**Hand-over after the visit to the inspection department**

They inspect 300 mm silicon wafers by hand: SEMI M1, 0.775 mm thick, 128 g each. Operators now lift them with gloved fingers and leave marks. They want a one-handed clamp that takes a wafer by its edge, carries it a few metres and lets it go.

What they need:

- The front may be touched only in the outer 6 mm, the back only in the outer 15 mm.
- The wafer must stay held with the hand relaxed: level with jerks up to 2 g, and turned over at rest so that the back can be viewed.
- Closing takes no more than 20 N from one thumb. Many operators have small hands, and they do this all day.
- Wafers wait on stands that leave 10 mm free under the edge.
- Some wafers arrive at 120 °C.
- No metal, glue or grease anywhere in the tool. Their process engineers will not discuss this.
- It is washed ultrasonically in deionised water and wiped with isopropanol, now and then with dilute ammonia. It must come apart for this, and no water may stay in it when assembled.
- It must fit their wash basket's compartments, 170 x 105 x 50 mm, whether open or closed.
- Mass no more than 80 g.
- It hangs on the 10 mm pegs they already have at each bench.

We expect to sell about 2,000 a year, to this customer and others like it. To sell beside existing trade tools, the works cost should stay under 60 euros, with any tooling spread over three years.

They don't need it for smaller wafers, nor in vacuum or in acid baths. How it works and how we make it is open. They would like to try samples with dummy wafers before ordering.

## Design

## A wafer held by its last few millimetres

The wafer weighs 1.25 N, and its centre lies about 133 mm beyond any lip that stays within the back limit. That makes 1.25 × 133 = 166 N mm. The jaws resist it over about 13 mm, from the lip's edge to the pinched rim, so they need 13 N level and 26 N at 2 g.

Turned over, the wafer pivots on the narrow front band, so jaw width decides. A 30 mm wide jaw has only 5.4 mm between the band's inner edge and the rim, and needs 33 N. At 92 mm wide the rim's curve stretches this to 12 mm, or 14 N with rigid jaws. Allowing for flexing wings I estimate 18 N. I aim for 35 N, latched.

## Keeping that grip with the thumb off

| Choice | Rejected | Taken |
|---|---|---|
| Grip | Squeezed tweezers: pressed 45 mm behind the lip, 26 N at the jaws takes over 50 N of thumb throughout. Self-closing tweezers: the leaves carry full load in storage, and creep | Leaves that spring open, shut by a latched lever |
| Pivot | Cross pin: one more piece, side holes in the mouldings, no adjustment | Post with a ball under its head, screwed to depth |
| Hold-down | Over-centre lever: pinches harder at dead centre than when held | Thumb pad that slides back under a catch |
| Arms | Milled: blanks of about 0.7 kg for a 65 g tool | Moulded |

Two arms are screwed together at the tail. The post rises from the lower leaf, through the upper leaf and the lever. A ridge on the upper leaf carries the lever 9 mm behind the post. Pressing the pad, 56 mm behind the post, pulls the lower leaf up and pushes the upper one down.

## Setting 35 N with plastic springs

The lands are moulded 2.1 mm apart. The raised lever preloads the leaves by 0.25 mm at the ridge, which leaves a 1.7 mm mouth for a 0.775 mm wafer.

Latched, post and ridge are 1.27 mm closer together than as moulded. The jaws lie further out and would close about 2 mm. The gap uses 1.3 mm of this; the rest bends the jaws against the wafer. I estimate 35 N, to be tested.

The post then carries about 65 N: 35 × (1 + 1.5 × 18/61.5) = 50 N from the grip, the rest from the leaf's spring. The thumb needs 65 × 9/47 = 12 N without friction, and an estimated 15 N with it. A ridge 15 mm back would need 65 × 15/41 = 24 N, over the limit.

Travel limits the stress. After 0.7° more, the lever's end meets the handle, and the grip stays near an estimated 50 N. Even if the lower leaf took all 1.4 mm, its root moment is 3EIδ/L² + F·a/2 ≈ 1,700 N mm. On 315 mm⁴ that is 24 MPa, against 57 MPa allowed (0.6 of the resin's 95 MPa strength). That limit is for short loads; fatigue at the coring's corners and creep in heat are still to be tested.

Moulded gaps vary, so the post's depth sets the grip: 30° of its 1 mm pitch is 0.08 mm. A set screw from below locks it.

## A latch worked by the same thumb

The pad slides 3.5 mm on the lever. Its hook passes through 3.3 mm wide openings in lever and upper leaf, which also stop the lever from turning about the ball. The hook has three steps:

- a nose under the lever's wall keeps the pad on;
- a tooth goes 2 mm under the window's rear edge when the pad is drawn back;
- a toe stops the raised lever, 6.5° up.

The leaves press the tooth against the catch with 65 × 9/48 = 12 N. Two rubbing faces at a friction of 0.3 give about 7 N to slide it off: light for a thumb, but not loose.

## What touches the wafer

Two pins, 81 mm apart, stop the rim. They stand 6 mm above the moulded upper land, so a wafer cannot ride over them. The upper land is a 5 mm band along 36° of the rim, and flares at 6° ahead of that. The lower jaw has a ledge beneath the same band and two outer lands reaching to the lip. The lip's middle is relieved by 0.4 mm. The lower land stops 0.4 mm short of the rim, clear of the wafer's edge bevel. The lip is 1.3 mm thick at its front, and 0.9 mm in the relieved middle, to find its way under.

## One resin, four moulds

Without metal, the springs must be plastic. Polypropylene and acetal are cheaper, but lose most of their stiffness by 120 °C. Unfilled PEEK stays below its glass transition, 143 °C, and withstands the washing liquids.

| Piece | Material | Process | What it asks |
|---|---|---|---|
| Lower arm | PEEK | Injection moulding; two holes drilled and tapped | 1° draft; leaf cored from below, tail from the seam |
| Upper arm | PEEK | Injection moulding | Stepped parting; cored from below, rib under the ridge |
| Lever | PEEK | Injection moulding | Seat and slot open along the pull |
| Thumb pad | PEEK | Injection moulding | One slide for the hook's steps |
| Post | PEEK | Turning | Ball, shank and thread in one chucking |
| Tail screw, ISO 1207 M4 x 16 | PEEK | Bought | Flush recess |
| Lock screw, ISO 4026 M6 x 6 | PEEK | Bought | 3 mm key from below |

The leaf's hollow opens downward, so water runs out. The tail's hollow opens upward, so its floor has three windows 17 mm wide. Two small lugs stand on the lower leaf's edges, clear of the upper leaf.

One tail screw is enough. The root moment pries the tails apart about their front edge, 44.5 mm away: 1,700/44.5 = 38 N, or 4 MPa in an M4, against the same 57 MPa. Tightening adds to this, so its torque must be set before release.

## Putting it together

1. Lay the upper arm on the lower, its key in the tail's front pocket, and drive the tail screw.
2. Drop the pad's hook through the lever's slot and slide it forward.
3. Lower the hook through the upper arm's window and draw the lever back.
4. Screw in the post with the fingers, until a dummy wafer latches at 15 N on the pad.
5. Tighten the lock screw.

## Against the brief

| Target | Verdict |
|---|---|
| Front contact 6 mm | Met: 5 mm |
| Back contact 15 mm | Met: 13.2 mm at most |
| Held at 2 g and turned over | To be tested: about 35 N against 26 N and 18 N |
| Thumb 20 N | To be tested: about 15 N; also with small hands, over a full day |
| 10 mm under the wafer | Met: the jaw reaches 5.4 mm below the wafer at its rim, and the handle, outside it, 8.1 mm; room for fingers under the handle is to be tried on their stands |
| Wafers at 120 °C | To be tested for loss of spring force |
| No metal, glue or grease | Met |
| Washing | Comes apart with two screws and the post; draining to be tested |
| 170 x 105 x 50 mm | Met: 150 x 92 x 35 mm latched, about 41 mm high raised |
| 80 g | Met: about 65 g |
| 10 mm peg | Met: the eye is 11.1 mm at its narrowest |
| 60 euros | Not costed; served by moulding four pieces near to shape and buying standard screws. Pieces, and four moulds spread over 6,000 clamps, must be priced before release |
| Samples before ordering | Open: none made yet; whether to mill them or mould them must be settled first |

Weak spots:

- Only a tenth of the rim is held, so the far rim hangs low: an estimated 7 mm level and 23 mm at 2 g. The buyer has yet to say whether this will do; if not, the jaws must hold more of the rim.
- 0.1 mm of wear or creep at the ridge lowers the grip to an estimated 26 N, which leaves nothing spare at 2 g. The post must then be set again. How soon is still open; if it comes in normal use, the ridge must be broadened.
- A stop pin reaches 57 MPa at about 22 N on its tip (22 × 8.5 N mm on a 3.2 mm root), so a knock can break it, and the arm must be replaced. The pins must be drawn shorter or thicker.
- Strong sulphuric or nitric acid attacks PEEK; the brief excludes acid baths.

design.py (build123d, millimetres) builds the pieces and their assembly, and ends with product, the parts list, where each made piece names the folder of its shop programs. Its other words: bodies: what moves as one, the first standing still; joints: a tree, each at 0 in the pose drawn; after: joints that move first; holds_by: the pair that keeps a setting, or hand, or load; stops: copies that meet at the end of a range; followers: pushed along until they touch; order: each copy with the way it comes from, and how far; show: about six seconds of the product at work; flexes: a piece that bends as the hinge; yearly: how many are made in a year; spec: the ratings, loads, sizes and flows of such a product; turn: leaves its place by turning.

FILE: design.py
"""PEEK wafer clamp. The thumb rocks the lever under the post's head: the post lifts the lower leaf while the
lever bears on the upper leaf's ridge, and the jaws shut on the wafer's rim. Drawn back, the pad latches the lever
down; pushed forward, it lets the leaves spring open."""
import math

from build123d import *


# Mouldings
DRAFT = 1
WALL, RIB = 3, 2
PLAY = 0.3
EDGE_R, SOFT_R, RIM_R, FINE_R = 2, 1.5, 0.8, 0.4
FLOOR_R = 0.6  # inside the corings

# Tail; x runs from the lip's corners
LENGTH, WIDTH, HEIGHT = 150, 23, 22
CORNER_R = 3
SEAM_Z = 12
ROOT_X = 93.5
EYE_X, EYE = 116, (19.5, 11.5, 4)
EYE_WALL = 1.7
KEY_X, KEY, KEY_H = 100.5, (8, WIDTH - 2 * RIB, 2), 2.5  # key between the tails
KEY_WALL, KEY_PLAY = 1.5, 0.15
DRAINS, DRAIN_W = [(KEY_X, 6), (130.7, 4.5), (145, 4)], 17  # (x, length): windows to rinse and dry the tail

# Half plans, (x, y, corner radius), and the depth of the jaws' hollow front edges
JAW_Y, HOLLOW = 46, 4
TAIL_CORNER = (LENGTH, WIDTH / 2, CORNER_R)
LOWER_PLAN = [(0, JAW_Y, 2), (17, JAW_Y, 3), (24.5, WIDTH / 2, 17), TAIL_CORNER]
WING_PLAN = [(5.5, JAW_Y, 1.5), (11.8, JAW_Y, 1.5), (16, 16.5, 0)]
UPPER_PLAN = [(11.5, 40, 0), (29, WIDTH / 2, 16), TAIL_CORNER]
LOWER_ROOM = [(16, 31, 1), (27.5, 8, 16), (93, 8, 1)]
UPPER_ROOM, ROOM_HOLLOW = [(16.5, 27.5, 1), (28, 9, 16), (95, 9, 1)], 2.5  # behind the land

# Jaws, for a SEMI M1 wafer, 300 x 0.775: its rim stops on the two pins, and the lands face each other all along it
WAFER_R, WAFER_T = 150, 0.775
LAND_Z = 8.1
FREE_GAP, OPEN_GAP = 2.1, 1.7  # between the lands: as moulded, and under the raised lever
BITE, BEVEL_W = 5, 0.4  # the band of the rim that is pinched, and the wafer's edge, which stays free
MOUTH_ANGLE, LEDGE_ANGLE = 6, 15  # ramps up to the upper and the lower land
RELIEF_W, RELIEF_H, RELIEF_ANGLE = 56, 0.4, 35
LIP_T, LIP_ANGLE = 1.3, 20
PIN_X, PIN_Y, PIN_H = 14.7, 40.5, 8.5
PIN_D, PIN_TAPER, PIN_ROOT_R = 3.2, 3, 0.3
LUG_X, LUG_L, LUG_H = 62.5, 4, 1.2
WAFER_X = PIN_X - math.sqrt((WAFER_R + PIN_D / 2) ** 2 - PIN_Y**2)

# Side lines of the leaves, (x, z)
LEAF_Z = 7
DECK_Z = LAND_Z - RELIEF_H
GRIP_Z = LAND_Z + FREE_GAP
BLEND_R = 60
LOWER_BELOW = [(-1, 6.2), (12, 3.9), (34, 0), (LENGTH + 1, 0)]
LOWER_ABOVE = [(-1, LAND_Z), (22, LAND_Z), (38, LEAF_Z), (ROOT_X, LEAF_Z)]
UPPER_BELOW = [(0, GRIP_Z), (22, GRIP_Z), (38, 9), (70, 9.6), (86, SEAM_Z), (LENGTH + 1, SEAM_Z)]
UPPER_ABOVE = [(0, 13.4), (36, 18.3), (58, 20.2), (131, HEIGHT), (LENGTH + 1, HEIGHT)]

# Tail screw: ISO 1207 M4 x 16
SCREW_X = 138
SCREW_D, SCREW_PITCH, SCREW_L, CLEAR_D, TIP_CHAMFER = 4, 0.7, 16, 4.5, 0.6
SCREW_HEAD_D, SCREW_HEAD_H, SCREW_HEAD_R = 7, 2.6, 0.3
SLOT_W, SLOT_H = 1.2, 1.2
SCREW_Z = HEIGHT - SCREW_HEAD_H

# Post: the underside of its head is a ball, on whose centre the lever rocks.
# It is screwed in until the latched jaws grip, and an ISO 4026 M6 x 6 from below locks it there.
POST_X, PIVOT_Z = 32, 31.5
POST_HEAD_D, POST_HEAD_H = 9, 3.5
POST_D, POST_PITCH, POST_L, POST_THREAD_L = 6, 1, 24.5, 14
LOCK_L, LOCK_KEY, LOCK_KEY_H = 6, 3, 2.3
BOSS_WALL, POST_BOSS_Z, POST_HOLE_D = 2.5, 19, 11.6
TAPPED = [(POST_X, POST_BOSS_Z, POST_D, POST_PITCH), (SCREW_X, SEAM_Z, SCREW_D, SCREW_PITCH)]

# Lever and pad, latched; x and z run from the pivot
LEVER_NOSE, LEVER_END, LEVER_T, LEVER_TILT = -7.5, 71, 7.5, 1.5
END_R = 10
STROKE, SLIDE = 6.5, 3.5  # degrees that the lever rises once the pad is pushed so far forward
LEVER_WALL, HUB_D = 2.5, 12
SEAT_D, NECK_D, SEAT_SLOPE = POST_HEAD_D + PLAY, 6.9, math.radians(60)  # the ball bears on a cone's face
SEAT_Z, NECK_Z = (d / 2 * math.tan(SEAT_SLOPE) - POST_HEAD_D / 2 / math.cos(SEAT_SLOPE) for d in (SEAT_D, NECK_D))
RIDGE_X, RIDGE_W, RIDGE_T, RIDGE_R = 9, 12, 3, 1.2
PRELOAD = 0.25  # the raised lever still bends the leaves so far at the ridge
# The leaves are drawn as moulded, open: the ridge stands in the latched lever by as much as they bend
RIDGE_Z = PIVOT_Z - WALL + RIDGE_X * math.sin(math.radians(STROKE - LEVER_TILT)) + PRELOAD
PAD_FRONT, PAD_T = 45.5, 4
GROOVES, GROOVE_X, GROOVE_PITCH, GROOVE_W, GROOVE_H = 14, 56, 1.25, 0.7, 0.4

# The pad's hook passes through lever and upper leaf. Its nose keeps the pad on the lever, its tooth
# latches under the catch, which is the rear edge of the leaf's window, and its toe stops the raised lever there.
HOOK_X, HOOK_T, HOOK_R = 51.5, 3, 0.3
CATCH_X, CATCH_Z, WINDOW_L = 89, 17.9, 11  # on the upper arm
NOSE_L, NOSE_H, TOOTH_L, TOE_L, TOE_H = SLIDE + 1.5, 2.5, 2, 2, 3
LEAD_L, LEAD_H = 0.8, 0.3  # the tooth's lead-in
# Where the catch lies along and across the lever, latched and raised
LATCHED, RAISED = (Vector(CATCH_X - POST_X, CATCH_Z - PIVOT_Z).rotate(Axis.Z, LEVER_TILT - up) for up in (0, STROKE))
NOSE_TIP, TOE_TIP = HOOK_X - NOSE_L, RAISED.X + SLIDE + TOE_L
WAY_L, WAY_W = TOE_TIP - NOSE_TIP + 2 * PLAY, HOOK_T + PLAY  # the hook's slot in the lever
WAY_X, WINDOW_X = HOOK_X - SLIDE + WAY_L / 2, CATCH_X - WINDOW_L / 2

UP, DOWN = ((Align.CENTER, Align.CENTER, end) for end in (Align.MIN, Align.MAX))


def plan(half, hollow=0):
    """An outline that is symmetric about X, with a straight or hollow front edge."""
    points = [(x, -y) for x, y, _ in half] + [(x, y) for x, y, _ in reversed(half)]
    with BuildSketch() as outline:
        with BuildLine():
            Polyline(points, close=not hollow)
            if hollow:
                ThreePointArc(points[-1], (points[0][0] + hollow, 0), points[0])
        make_face()
        for x, y, radius in half:
            if radius:
                fillet([v for v in outline.vertices() if math.dist((v.X, abs(v.Y)), (x, y)) < 0.01], radius)
    return outline.sketch


def bar_plan(front, inset=0):
    """The outline of lever and pad: a square nose and a round end."""
    y = WIDTH / 2 - inset
    return plan([(front + inset, y, EDGE_R), (LEVER_END - inset, y, END_R - inset)])


def tail_room(front):
    """The outline of a tail's coring, which leaves a wall round the eye."""
    with BuildSketch() as room:
        add(plan([(x, WIDTH / 2 - RIB, 0) for x in (front, LENGTH - RIB)]))
        with Locations((EYE_X, 0)):
            RectangleRounded(EYE[0] + 2 * EYE_WALL, EYE[1] + 2 * EYE_WALL, EYE[2] + EYE_WALL, mode=Mode.SUBTRACT)
        fillet(room.vertices().group_by(Axis.X)[0] + room.vertices().group_by(Axis.X)[-1], RIM_R)
    return room.sketch


def hook_profile():
    """The pad's hook from the side: down its front past the nose, and up its back past toe and tooth."""
    nose_z, sole_z, tooth_tip, back = -WALL - PLAY, RAISED.Y - TOE_H, LATCHED.X + TOOTH_L, LATCHED.X - PLAY
    with BuildSketch(Plane.XZ) as hook:
        Polygon((HOOK_X, 0), (HOOK_X, nose_z), (NOSE_TIP, nose_z), (NOSE_TIP, nose_z - NOSE_H), (HOOK_X, -LEVER_T),
                (HOOK_X, sole_z), (TOE_TIP, sole_z), (TOE_TIP, RAISED.Y), (RAISED.X + TOOTH_L, RAISED.Y),
                (tooth_tip, LATCHED.Y - LEAD_H), (tooth_tip - LEAD_L, LATCHED.Y), (back, LATCHED.Y), (back, 0),
                align=None)
        fillet(hook.vertices().filter_by(lambda corner: corner.Y < nose_z - PLAY), HOOK_R)
    return hook.sketch


def block(half):
    """A plan with a hollow front, raised through the upper arm's height, drafted about the seam."""
    with BuildPart() as raised:
        with BuildSketch():
            add(plan(half, HOLLOW))
        extrude(amount=HEIGHT)
        draft(raised.faces().filter_by(Plane.XY, reverse=True), Plane.XY.offset(SEAM_Z), DRAFT)
    return raised.part


def beyond(line, z):
    """All that lies between a blended side line and the level z, across the whole jaw."""
    back = line[-1][0] + abs(z - line[-1][1]) * math.tan(math.radians(DRAFT))
    with BuildPart() as slab:
        with BuildSketch(Plane.XZ):
            with BuildLine():
                FilletPolyline(line, radius=BLEND_R)
                Polyline(line[-1], (back, z), (line[0][0], z), line[0])
            make_face()
        extrude(amount=2 * JAW_Y, both=True)
    return slab.part


def rim(part, way):
    """The edges round the faces that look up (1) or down (-1)."""
    found = [e for f in part.faces() if f.normal_at().Z * way > 0.9 for e in f.edges()]
    return ShapeList(e for e in found if found.count(e) == 1)


def ramp(z, angle):
    """The room ahead of a land at the level z: from the bite's inner edge it rises at the angle, or falls."""
    edge, run = WAFER_R - BITE, 1 / math.tan(math.radians(angle))
    with BuildPart() as cone, Locations((WAFER_X, 0, z)):
        Cone(edge + run, edge - run, 2, rotation=(0, 0, 180))
    return cone.part


def make_lower_arm(cored=0):
    """cored: by how much the two tapped holes leave the mould smaller."""
    lip_r = (JAW_Y**2 + HOLLOW**2) / (2 * HOLLOW)
    lip_run = 1 / math.tan(math.radians(LIP_ANGLE))
    with BuildPart() as room:
        with BuildSketch():
            add(plan(LOWER_ROOM))
            with Locations((POST_X, 0)):
                Circle(POST_D / 2 + BOSS_WALL, mode=Mode.SUBTRACT)
        extrude(amount=LAND_Z, taper=DRAFT)
        add(Pos(Z=-WALL) * beyond(LOWER_ABOVE, HEIGHT), mode=Mode.SUBTRACT)
        fillet(rim(room, 1), FLOOR_R)
    # The middle of the lip is relieved, as far as the ledge that backs the upper land
    with BuildPart() as relief:
        with BuildSketch(Plane.YZ), Locations((0, LAND_Z)):
            Trapezoid(RELIEF_W + 2 * RELIEF_H, 2 * RELIEF_H, RELIEF_ANGLE, rotation=180)
        extrude(amount=POST_X)
        add(ramp(LAND_Z, -LEDGE_ANGLE), mode=Mode.INTERSECT)
    with BuildPart() as arm:
        with BuildSketch(Plane.XY.offset(SEAM_Z)):
            add(plan(LOWER_PLAN, HOLLOW))
        extrude(amount=-HEIGHT, taper=DRAFT)
        add(beyond(LOWER_BELOW, -HEIGHT), mode=Mode.SUBTRACT)
        # Hanging eye
        with BuildSketch(), Locations((EYE_X, 0)):
            RectangleRounded(*EYE)
        extrude(amount=SEAM_Z, taper=DRAFT, mode=Mode.SUBTRACT)
        fillet(rim(arm, -1), SOFT_R)
        # Step down to the leaf
        add(beyond(LOWER_ABOVE, HEIGHT), mode=Mode.SUBTRACT)
        fillet(rim(arm, 1).filter_by_position(Axis.X, -1, ROOT_X - 1), RIM_R)
        # Lugs on the leaf's edges, clear of the upper leaf in use
        with BuildSketch(Plane.XY.offset(LEAF_Z - LUG_H)), Locations((LUG_X, 0)):
            with GridLocations(0, WIDTH - PLAY - WALL, 1, 2):
                RectangleRounded(LUG_L, WALL, 1)
        extrude(amount=2 * LUG_H, taper=DRAFT)
        fillet(arm.edges(Select.LAST).group_by(Axis.Z)[-1], RIM_R)
        # Relief, the deck behind the land, and the bevel under the lip
        add(relief, mode=Mode.SUBTRACT)
        with BuildSketch(Plane.XY.offset(DECK_Z)):
            Rectangle(2 * POST_X, LENGTH)
            with Locations((WAFER_X, 0)):
                Circle(WAFER_R - BEVEL_W, mode=Mode.SUBTRACT)
        extrude(amount=WALL, mode=Mode.SUBTRACT)
        with Locations((HOLLOW - lip_r, 0)):
            Cone(lip_r + (LAND_Z - LIP_T) * lip_run, lip_r - LIP_T * lip_run, LAND_Z,
                 rotation=(0, 0, 180), align=UP, mode=Mode.SUBTRACT)
        # The leaf is cored from below, so that no liquid stands behind the wafer; the tail from the seam
        add(room, mode=Mode.SUBTRACT)
        with BuildSketch(Plane.XY.offset(SEAM_Z)):
            add(tail_room(KEY_X - KEY[0] / 2))
        extrude(amount=WALL - SEAM_Z, taper=DRAFT, mode=Mode.SUBTRACT)
        fillet(arm.edges(Select.LAST).group_by(Axis.Z)[0], FLOOR_R)
        with BuildSketch(Plane.XY.offset(WALL)):
            for x, length in DRAINS:
                with Locations((x, 0)):
                    RectangleRounded(length, DRAIN_W, SOFT_R)
        extrude(amount=-WALL, taper=DRAFT, mode=Mode.SUBTRACT)
        # Tapped bosses for post and screw
        for (x, top, d, _), foot in zip(TAPPED, (LEAF_Z, WALL)):
            with BuildSketch(Plane.XY.offset(foot)), Locations((x, 0)):
                Circle(d / 2 + BOSS_WALL)
            extrude(amount=top - foot, taper=DRAFT)
            with BuildSketch(Plane.XY.offset(top)), Locations((x, 0)):
                Circle((d - cored) / 2)
            extrude(amount=-top, taper=DRAFT if cored else 0, mode=Mode.SUBTRACT)
        # The wafer's stop pins, which bar the whole height of the open mouth
        with BuildSketch(Plane.XY.offset(DECK_Z)), Locations((PIN_X, -PIN_Y), (PIN_X, PIN_Y)):
            Circle(PIN_D / 2)
        extrude(amount=PIN_H, taper=PIN_TAPER)
        roots, *_, tips = arm.edges(Select.LAST).group_by(Axis.Z)
        fillet(roots, PIN_ROOT_R)
        fillet(tips, RIM_R)
    return arm.part


def make_upper_arm():
    with BuildPart() as room:
        with BuildSketch(Plane.XY.offset(LEAF_Z)):
            add(plan(UPPER_ROOM, ROOM_HOLLOW))
            with Locations((POST_X + RIDGE_X, 0)):
                Rectangle(RIB, WIDTH, mode=Mode.SUBTRACT)
        extrude(amount=HEIGHT - LEAF_Z, taper=DRAFT)
        add(Pos(Z=-WALL) * beyond(UPPER_ABOVE, 2 * HEIGHT), mode=Mode.SUBTRACT)
        fillet(rim(room, 1), FLOOR_R)
    with BuildPart() as wings:
        add(block(WING_PLAN))
        add(beyond(UPPER_ABOVE, 2 * HEIGHT), mode=Mode.SUBTRACT)
        split(bisect_by=Plane.XY.offset(GRIP_Z))
        fillet(rim(wings, 1).sort_by(Axis.X)[:-1], RIM_R)
        # The mouth flares ahead of the land, clear of the wafer's face
        add(ramp(GRIP_Z, MOUTH_ANGLE), mode=Mode.SUBTRACT)
        fillet(wings.edges(Select.LAST).sort_by(Axis.X)[-1], EDGE_R)
        fillet(rim(wings, -1).sort_by(Axis.X)[:-1], FINE_R)
    with BuildPart() as arm:
        add(block(UPPER_PLAN))
        add(beyond(UPPER_ABOVE, 2 * HEIGHT), mode=Mode.SUBTRACT)
        fillet(rim(arm, 1).sort_by(Axis.X)[1:], EDGE_R)
        add(beyond(UPPER_BELOW, -HEIGHT), mode=Mode.SUBTRACT)
        add(wings)
        # Hanging eye
        with BuildSketch(Plane.XY.offset(HEIGHT)), Locations((EYE_X, 0)):
            RectangleRounded(*EYE)
        extrude(amount=SEAM_Z - HEIGHT, taper=DRAFT, mode=Mode.SUBTRACT)
        fillet(arm.edges(Select.LAST).filter_by_position(Axis.Z, HEIGHT - WALL, HEIGHT), SOFT_R)
        # Leaf and tail are cored from below
        add(room, mode=Mode.SUBTRACT)
        with BuildSketch(Plane.XY.offset(SEAM_Z)):
            add(tail_room(KEY_X + KEY[0] / 2 + 2 * PLAY))
            with Locations((SCREW_X, 0)):
                Circle(SCREW_HEAD_D / 2 + RIB, mode=Mode.SUBTRACT)
        extrude(amount=HEIGHT - WALL - SEAM_Z, taper=DRAFT, mode=Mode.SUBTRACT)
        # Hollow key, open to the drain under it
        with BuildSketch(Plane.XY.offset(SEAM_Z)), Locations((KEY_X, 0)):
            offset(RectangleRounded(*KEY), -KEY_PLAY)
        extrude(amount=-KEY_H, taper=DRAFT)
        with BuildSketch(Plane.XY.offset(SEAM_Z - KEY_H)), Locations((KEY_X, 0)):
            offset(RectangleRounded(*KEY), -KEY_WALL)
        extrude(amount=CATCH_Z - SEAM_Z + KEY_H, taper=DRAFT, mode=Mode.SUBTRACT)
        # Ridge: it reaches into the lever, nearly to the pivot's height, so that it hardly rubs
        with BuildSketch(Plane.XY.offset(CATCH_Z)), Locations((POST_X + RIDGE_X, 0)):
            Rectangle(RIDGE_T, RIDGE_W)
        extrude(amount=RIDGE_Z - CATCH_Z, taper=DRAFT)
        fillet(arm.edges(Select.LAST).sort_by(Axis.Z)[:4], FLOOR_R)
        fillet(arm.edges().group_by(Axis.Z)[-1].sort_by(SortBy.LENGTH)[-2:], RIDGE_R)
        # The hook's window, and room for the post's boss
        with BuildSketch(Plane.XY.offset(CATCH_Z - PLAY)), Locations((WINDOW_X, 0)):
            Rectangle(WINDOW_L, WAY_W)
        extrude(amount=HEIGHT - SEAM_Z, taper=-DRAFT, mode=Mode.SUBTRACT)
        with Locations((POST_X, 0, HEIGHT)):
            Hole(POST_HOLE_D / 2)
        # Screw seat
        with Locations((SCREW_X, 0, HEIGHT)):
            CounterBoreHole(CLEAR_D / 2, (SCREW_HEAD_D + PLAY) / 2, SCREW_HEAD_H)
    return arm.part


def make_lever():
    below = Plane.XY.offset(-LEVER_T)
    with BuildPart() as lever:
        with BuildSketch(below):
            add(bar_plan(LEVER_NOSE))
        extrude(amount=LEVER_T, taper=DRAFT)
        fillet(rim(lever, 1), SOFT_R)
        fillet(rim(lever, -1), FINE_R)
        # Cored from below, round the pivot's hub
        with BuildSketch(below):
            add(bar_plan(LEVER_NOSE, LEVER_WALL))
            Circle(HUB_D / 2, mode=Mode.SUBTRACT)
        extrude(amount=LEVER_T - WALL, taper=DRAFT, mode=Mode.SUBTRACT)
        fillet(lever.edges(Select.LAST).group_by(Axis.Z)[-1], FLOOR_R)
        # Conical seat, with a neck that flares for the lever's swing
        with BuildSketch(Plane.XZ):
            Polygon((0, 0), (0, -LEVER_T), (NECK_D / 2 + 2 * PLAY, -LEVER_T), (NECK_D / 2, NECK_Z),
                    (SEAT_D / 2, SEAT_Z), (SEAT_D / 2, 0), align=None)
        revolve(axis=Axis.Z, mode=Mode.SUBTRACT)
        # The hook's slot
        with BuildSketch(Plane.XY.offset(-WALL)), Locations((WAY_X, 0)):
            Rectangle(WAY_L, WAY_W)
        extrude(amount=WALL, taper=-DRAFT / 2, mode=Mode.SUBTRACT)
    return lever.part


def make_thumb_pad():
    with BuildPart() as hook:
        extrude(hook_profile(), amount=HOOK_T / 2, both=True)
        draft(hook.faces().filter_by(Plane.XZ), Plane.XY, -DRAFT / 2)
    with BuildPart() as pad:
        with BuildSketch():
            add(bar_plan(PAD_FRONT, PLAY))
        extrude(amount=PAD_T, taper=DRAFT)
        fillet(rim(pad, 1), SOFT_R)
        fillet(rim(pad, -1), FINE_R)
        # Grip
        with BuildSketch(Plane.XZ), Locations((GROOVE_X, PAD_T - GROOVE_H / 2)):
            with GridLocations(GROOVE_PITCH, 0, GROOVES, 1):
                Trapezoid(GROOVE_W, GROOVE_H, 65, rotation=180)
        extrude(amount=WIDTH, both=True, mode=Mode.SUBTRACT)
        add(hook)
    return pad.part


def make_post():
    with BuildPart() as post:
        Cylinder(POST_HEAD_D / 2, POST_HEAD_H, align=UP)
        fillet(rim(post, 1), RIM_R)
        Sphere(POST_HEAD_D / 2, arc_size2=0, align=DOWN)
        Cylinder(POST_D / 2, POST_L, align=DOWN)
        chamfer(post.edges().group_by(Axis.Z)[0], TIP_CHAMFER)
    return post.part


def make_lock_screw():
    with BuildPart() as screw:
        Cylinder(POST_D / 2, LOCK_L, align=DOWN)
        chamfer(screw.edges().group_by(Axis.Z)[0], TIP_CHAMFER)
        with BuildSketch():
            RegularPolygon(LOCK_KEY / 2, 6, major_radius=False)
        extrude(amount=-LOCK_KEY_H, mode=Mode.SUBTRACT)
    return screw.part


def make_tail_screw():
    with BuildPart() as screw:
        Cylinder(SCREW_HEAD_D / 2, SCREW_HEAD_H, align=UP)
        fillet(rim(screw, 1), SCREW_HEAD_R)
        Cylinder(SCREW_D / 2, SCREW_L, align=DOWN)
        chamfer(screw.edges().group_by(Axis.Z)[0], TIP_CHAMFER)
        with Locations((0, 0, SCREW_HEAD_H)):
            Box(SLOT_W, 2 * SCREW_HEAD_D, SLOT_H, align=DOWN, mode=Mode.SUBTRACT)
    return screw.part


if __name__ == "__main__":
    on_pivot = Location((POST_X, 0, PIVOT_Z), (0, LEVER_TILT, 0))
    assembly = Compound(children=[
        Location() * make_lower_arm(),  # Lower arm-1
        Location() * make_upper_arm(),  # Upper arm-1
        Location((SCREW_X, 0, SCREW_Z)) * make_tail_screw(),  # Tail screw-1
        on_pivot * make_lever(),  # Lever-1
        on_pivot * make_thumb_pad(),  # Thumb pad-1
        Location((POST_X, 0, PIVOT_Z)) * make_post(),  # Post-1
        Location((POST_X, 0, PIVOT_Z - POST_L - LOCK_L), (180, 0, 0)) * make_lock_screw(),  # Lock screw-1
    ])


def thread(male, d, pitch, x, top, bottom):
    return {"male": male, "d": d, "pitch": pitch, "from": [x, 0, top], "to": [x, 0, bottom]}


def jaw_angle(closing, x):
    """Degrees that the upper leaf bends at its root to close the jaws so far at x."""
    return round(math.degrees(closing / (ROOT_X - x)), 2)


def on_lever(x, z):
    """A move along and across the lever, in the product's axes."""
    return list(Vector(x, 0, z).rotate(Axis.Y, LEVER_TILT))


PEEK = {"material": "PEEK", "finish": "#bba98e plastic"}
JAW_SHUT = jaw_angle(FREE_GAP, WING_PLAN[0][0] + 1)  # empty, the lands meet at the wings' tips
GRIP_N = 35
THUMB_N = 22  # a firm press: the leaves give 0.7 degrees more, and the lever's end bears on the handle

product = {
    "name": "PEEK wafer clamp",
    "yearly": 2000,
    "pieces": {
        "Lower arm": {"folder": "lower_arm", **PEEK,
                      "threads": [thread(False, d, pitch, x, top, 0) for x, top, d, pitch in TAPPED]},
        "Upper arm": {"folder": "upper_arm", **PEEK},
        "Lever": {"folder": "lever", **PEEK},
        "Thumb pad": {"folder": "thumb_pad", **PEEK},
        "Post": {"folder": "post", **PEEK,
                 "threads": [thread(True, POST_D, POST_PITCH, 0, POST_THREAD_L - POST_L, -POST_L)]},
        "Tail screw": {"bought": "ISO1207 M4x16 slotted cheese head screw, PEEK", **PEEK,
                       "threads": [thread(True, SCREW_D, SCREW_PITCH, 0, 0, -SCREW_L)]},
        "Lock screw": {"bought": "ISO4026 M6x6", **PEEK},
    },
    "bodies": {"handle": ["Lower arm-1", "Tail screw-1", "Post-1", "Lock screw-1"],
               "upper leaf": ["Upper arm-1"], "lever": ["Lever-1"], "pad": ["Thumb pad-1"]},
    "joints": [
        {"name": "press", "type": "hinge", "on": "handle", "moves": "lever",
         "at": [POST_X, 0, PIVOT_Z], "axis": [0, 1, 0], "range": [-STROKE, 0],
         "after": {"latch": -SLIDE}, "holds_by": ["Thumb pad-1", "Upper arm-1"]},
        # The bent leaves press the tooth under the catch, and friction keeps it there
        {"name": "latch", "type": "slide", "on": "lever", "moves": "pad",
         "at": [POST_X + WAY_X, 0, PIVOT_Z - WALL], "axis": on_lever(1, 0), "range": [-SLIDE, 0],
         "holds_by": ["Thumb pad-1", "Upper arm-1"]},
        {"name": "jaw", "type": "hinge", "on": "handle", "moves": "upper leaf", "flexes": "Upper arm-1",
         "at": [ROOT_X, 0, SEAM_Z], "axis": [0, -1, 0], "range": [0, JAW_SHUT]},
    ],
    "followers": [{"joint": "jaw", "between": ["Upper arm-1", "Lever-1"], "toward": -1}],
    "stops": [{"joint": "press", "at": -STROKE, "between": ["Thumb pad-1", "Upper arm-1"]},
              {"joint": "latch", "at": -SLIDE, "between": ["Thumb pad-1", "Lever-1"]},
              {"joint": "latch", "at": 0, "between": ["Thumb pad-1", "Upper arm-1"]},
              {"joint": "jaw", "at": JAW_SHUT, "between": ["Upper arm-1", "Lower arm-1"]}],
    "order": [
        {"put": ["Lower arm-1"]},
        {"put": ["Upper arm-1"], "from": [0, 0, 1], "travel": 20},
        {"put": ["Tail screw-1"], "from": [0, 0, 1], "travel": 25},
        {"group": "lever", "steps": [
            {"put": ["Lever-1"]},
            {"put": ["Thumb pad-1"], "path": [on_lever(NOSE_L - SLIDE + PLAY, 0), on_lever(0, 25)]}]},
        # Down through the window, back to hook the tooth, and the post then draws the lever's nose down
        {"put": ["@lever"], "turn": {"at": [CATCH_X, 0, CATCH_Z], "axis": [0, 1, 0], "angle": 1.8},
         "path": [on_lever(LATCHED.X - TOE_TIP - PLAY, 0), [0, 0, 25]]},
        {"put": ["Post-1"], "from": [0, 0, 1], "travel": 40},
        {"put": ["Lock screw-1"], "from": [0, 0, -1], "travel": 10},
    ],
    "show": [{"move": move, "seconds": 1.5}
             for move in ({"latch": -SLIDE}, {"press": -STROKE}, {"press": 0}, {"latch": 0})],
    "spec": {
        "wafer": 300,
        "size": [LENGTH, 2 * JAW_Y, PIVOT_Z + POST_HEAD_H],
        "grams": 65,
        "range_c": [15, 140],
        "wetted": ["Lower arm-1", "Upper arm-1"],
        "meets": ["DI water", "isopropanol"],
        "mates": [["Lower arm-1", "wafer pocket 300", [WAFER_X, 0, LAND_Z], [0, 0, 1]]],
        "work": [{"drive": "press", "by": "finger", "out": "jaw",
                  "travel": jaw_angle(OPEN_GAP - WAFER_T, PIN_X), "newtons": GRIP_N * (ROOT_X - PIN_X)}],
        "loads": [{"joint": "press", "newtons": THUMB_N}],
    },
}
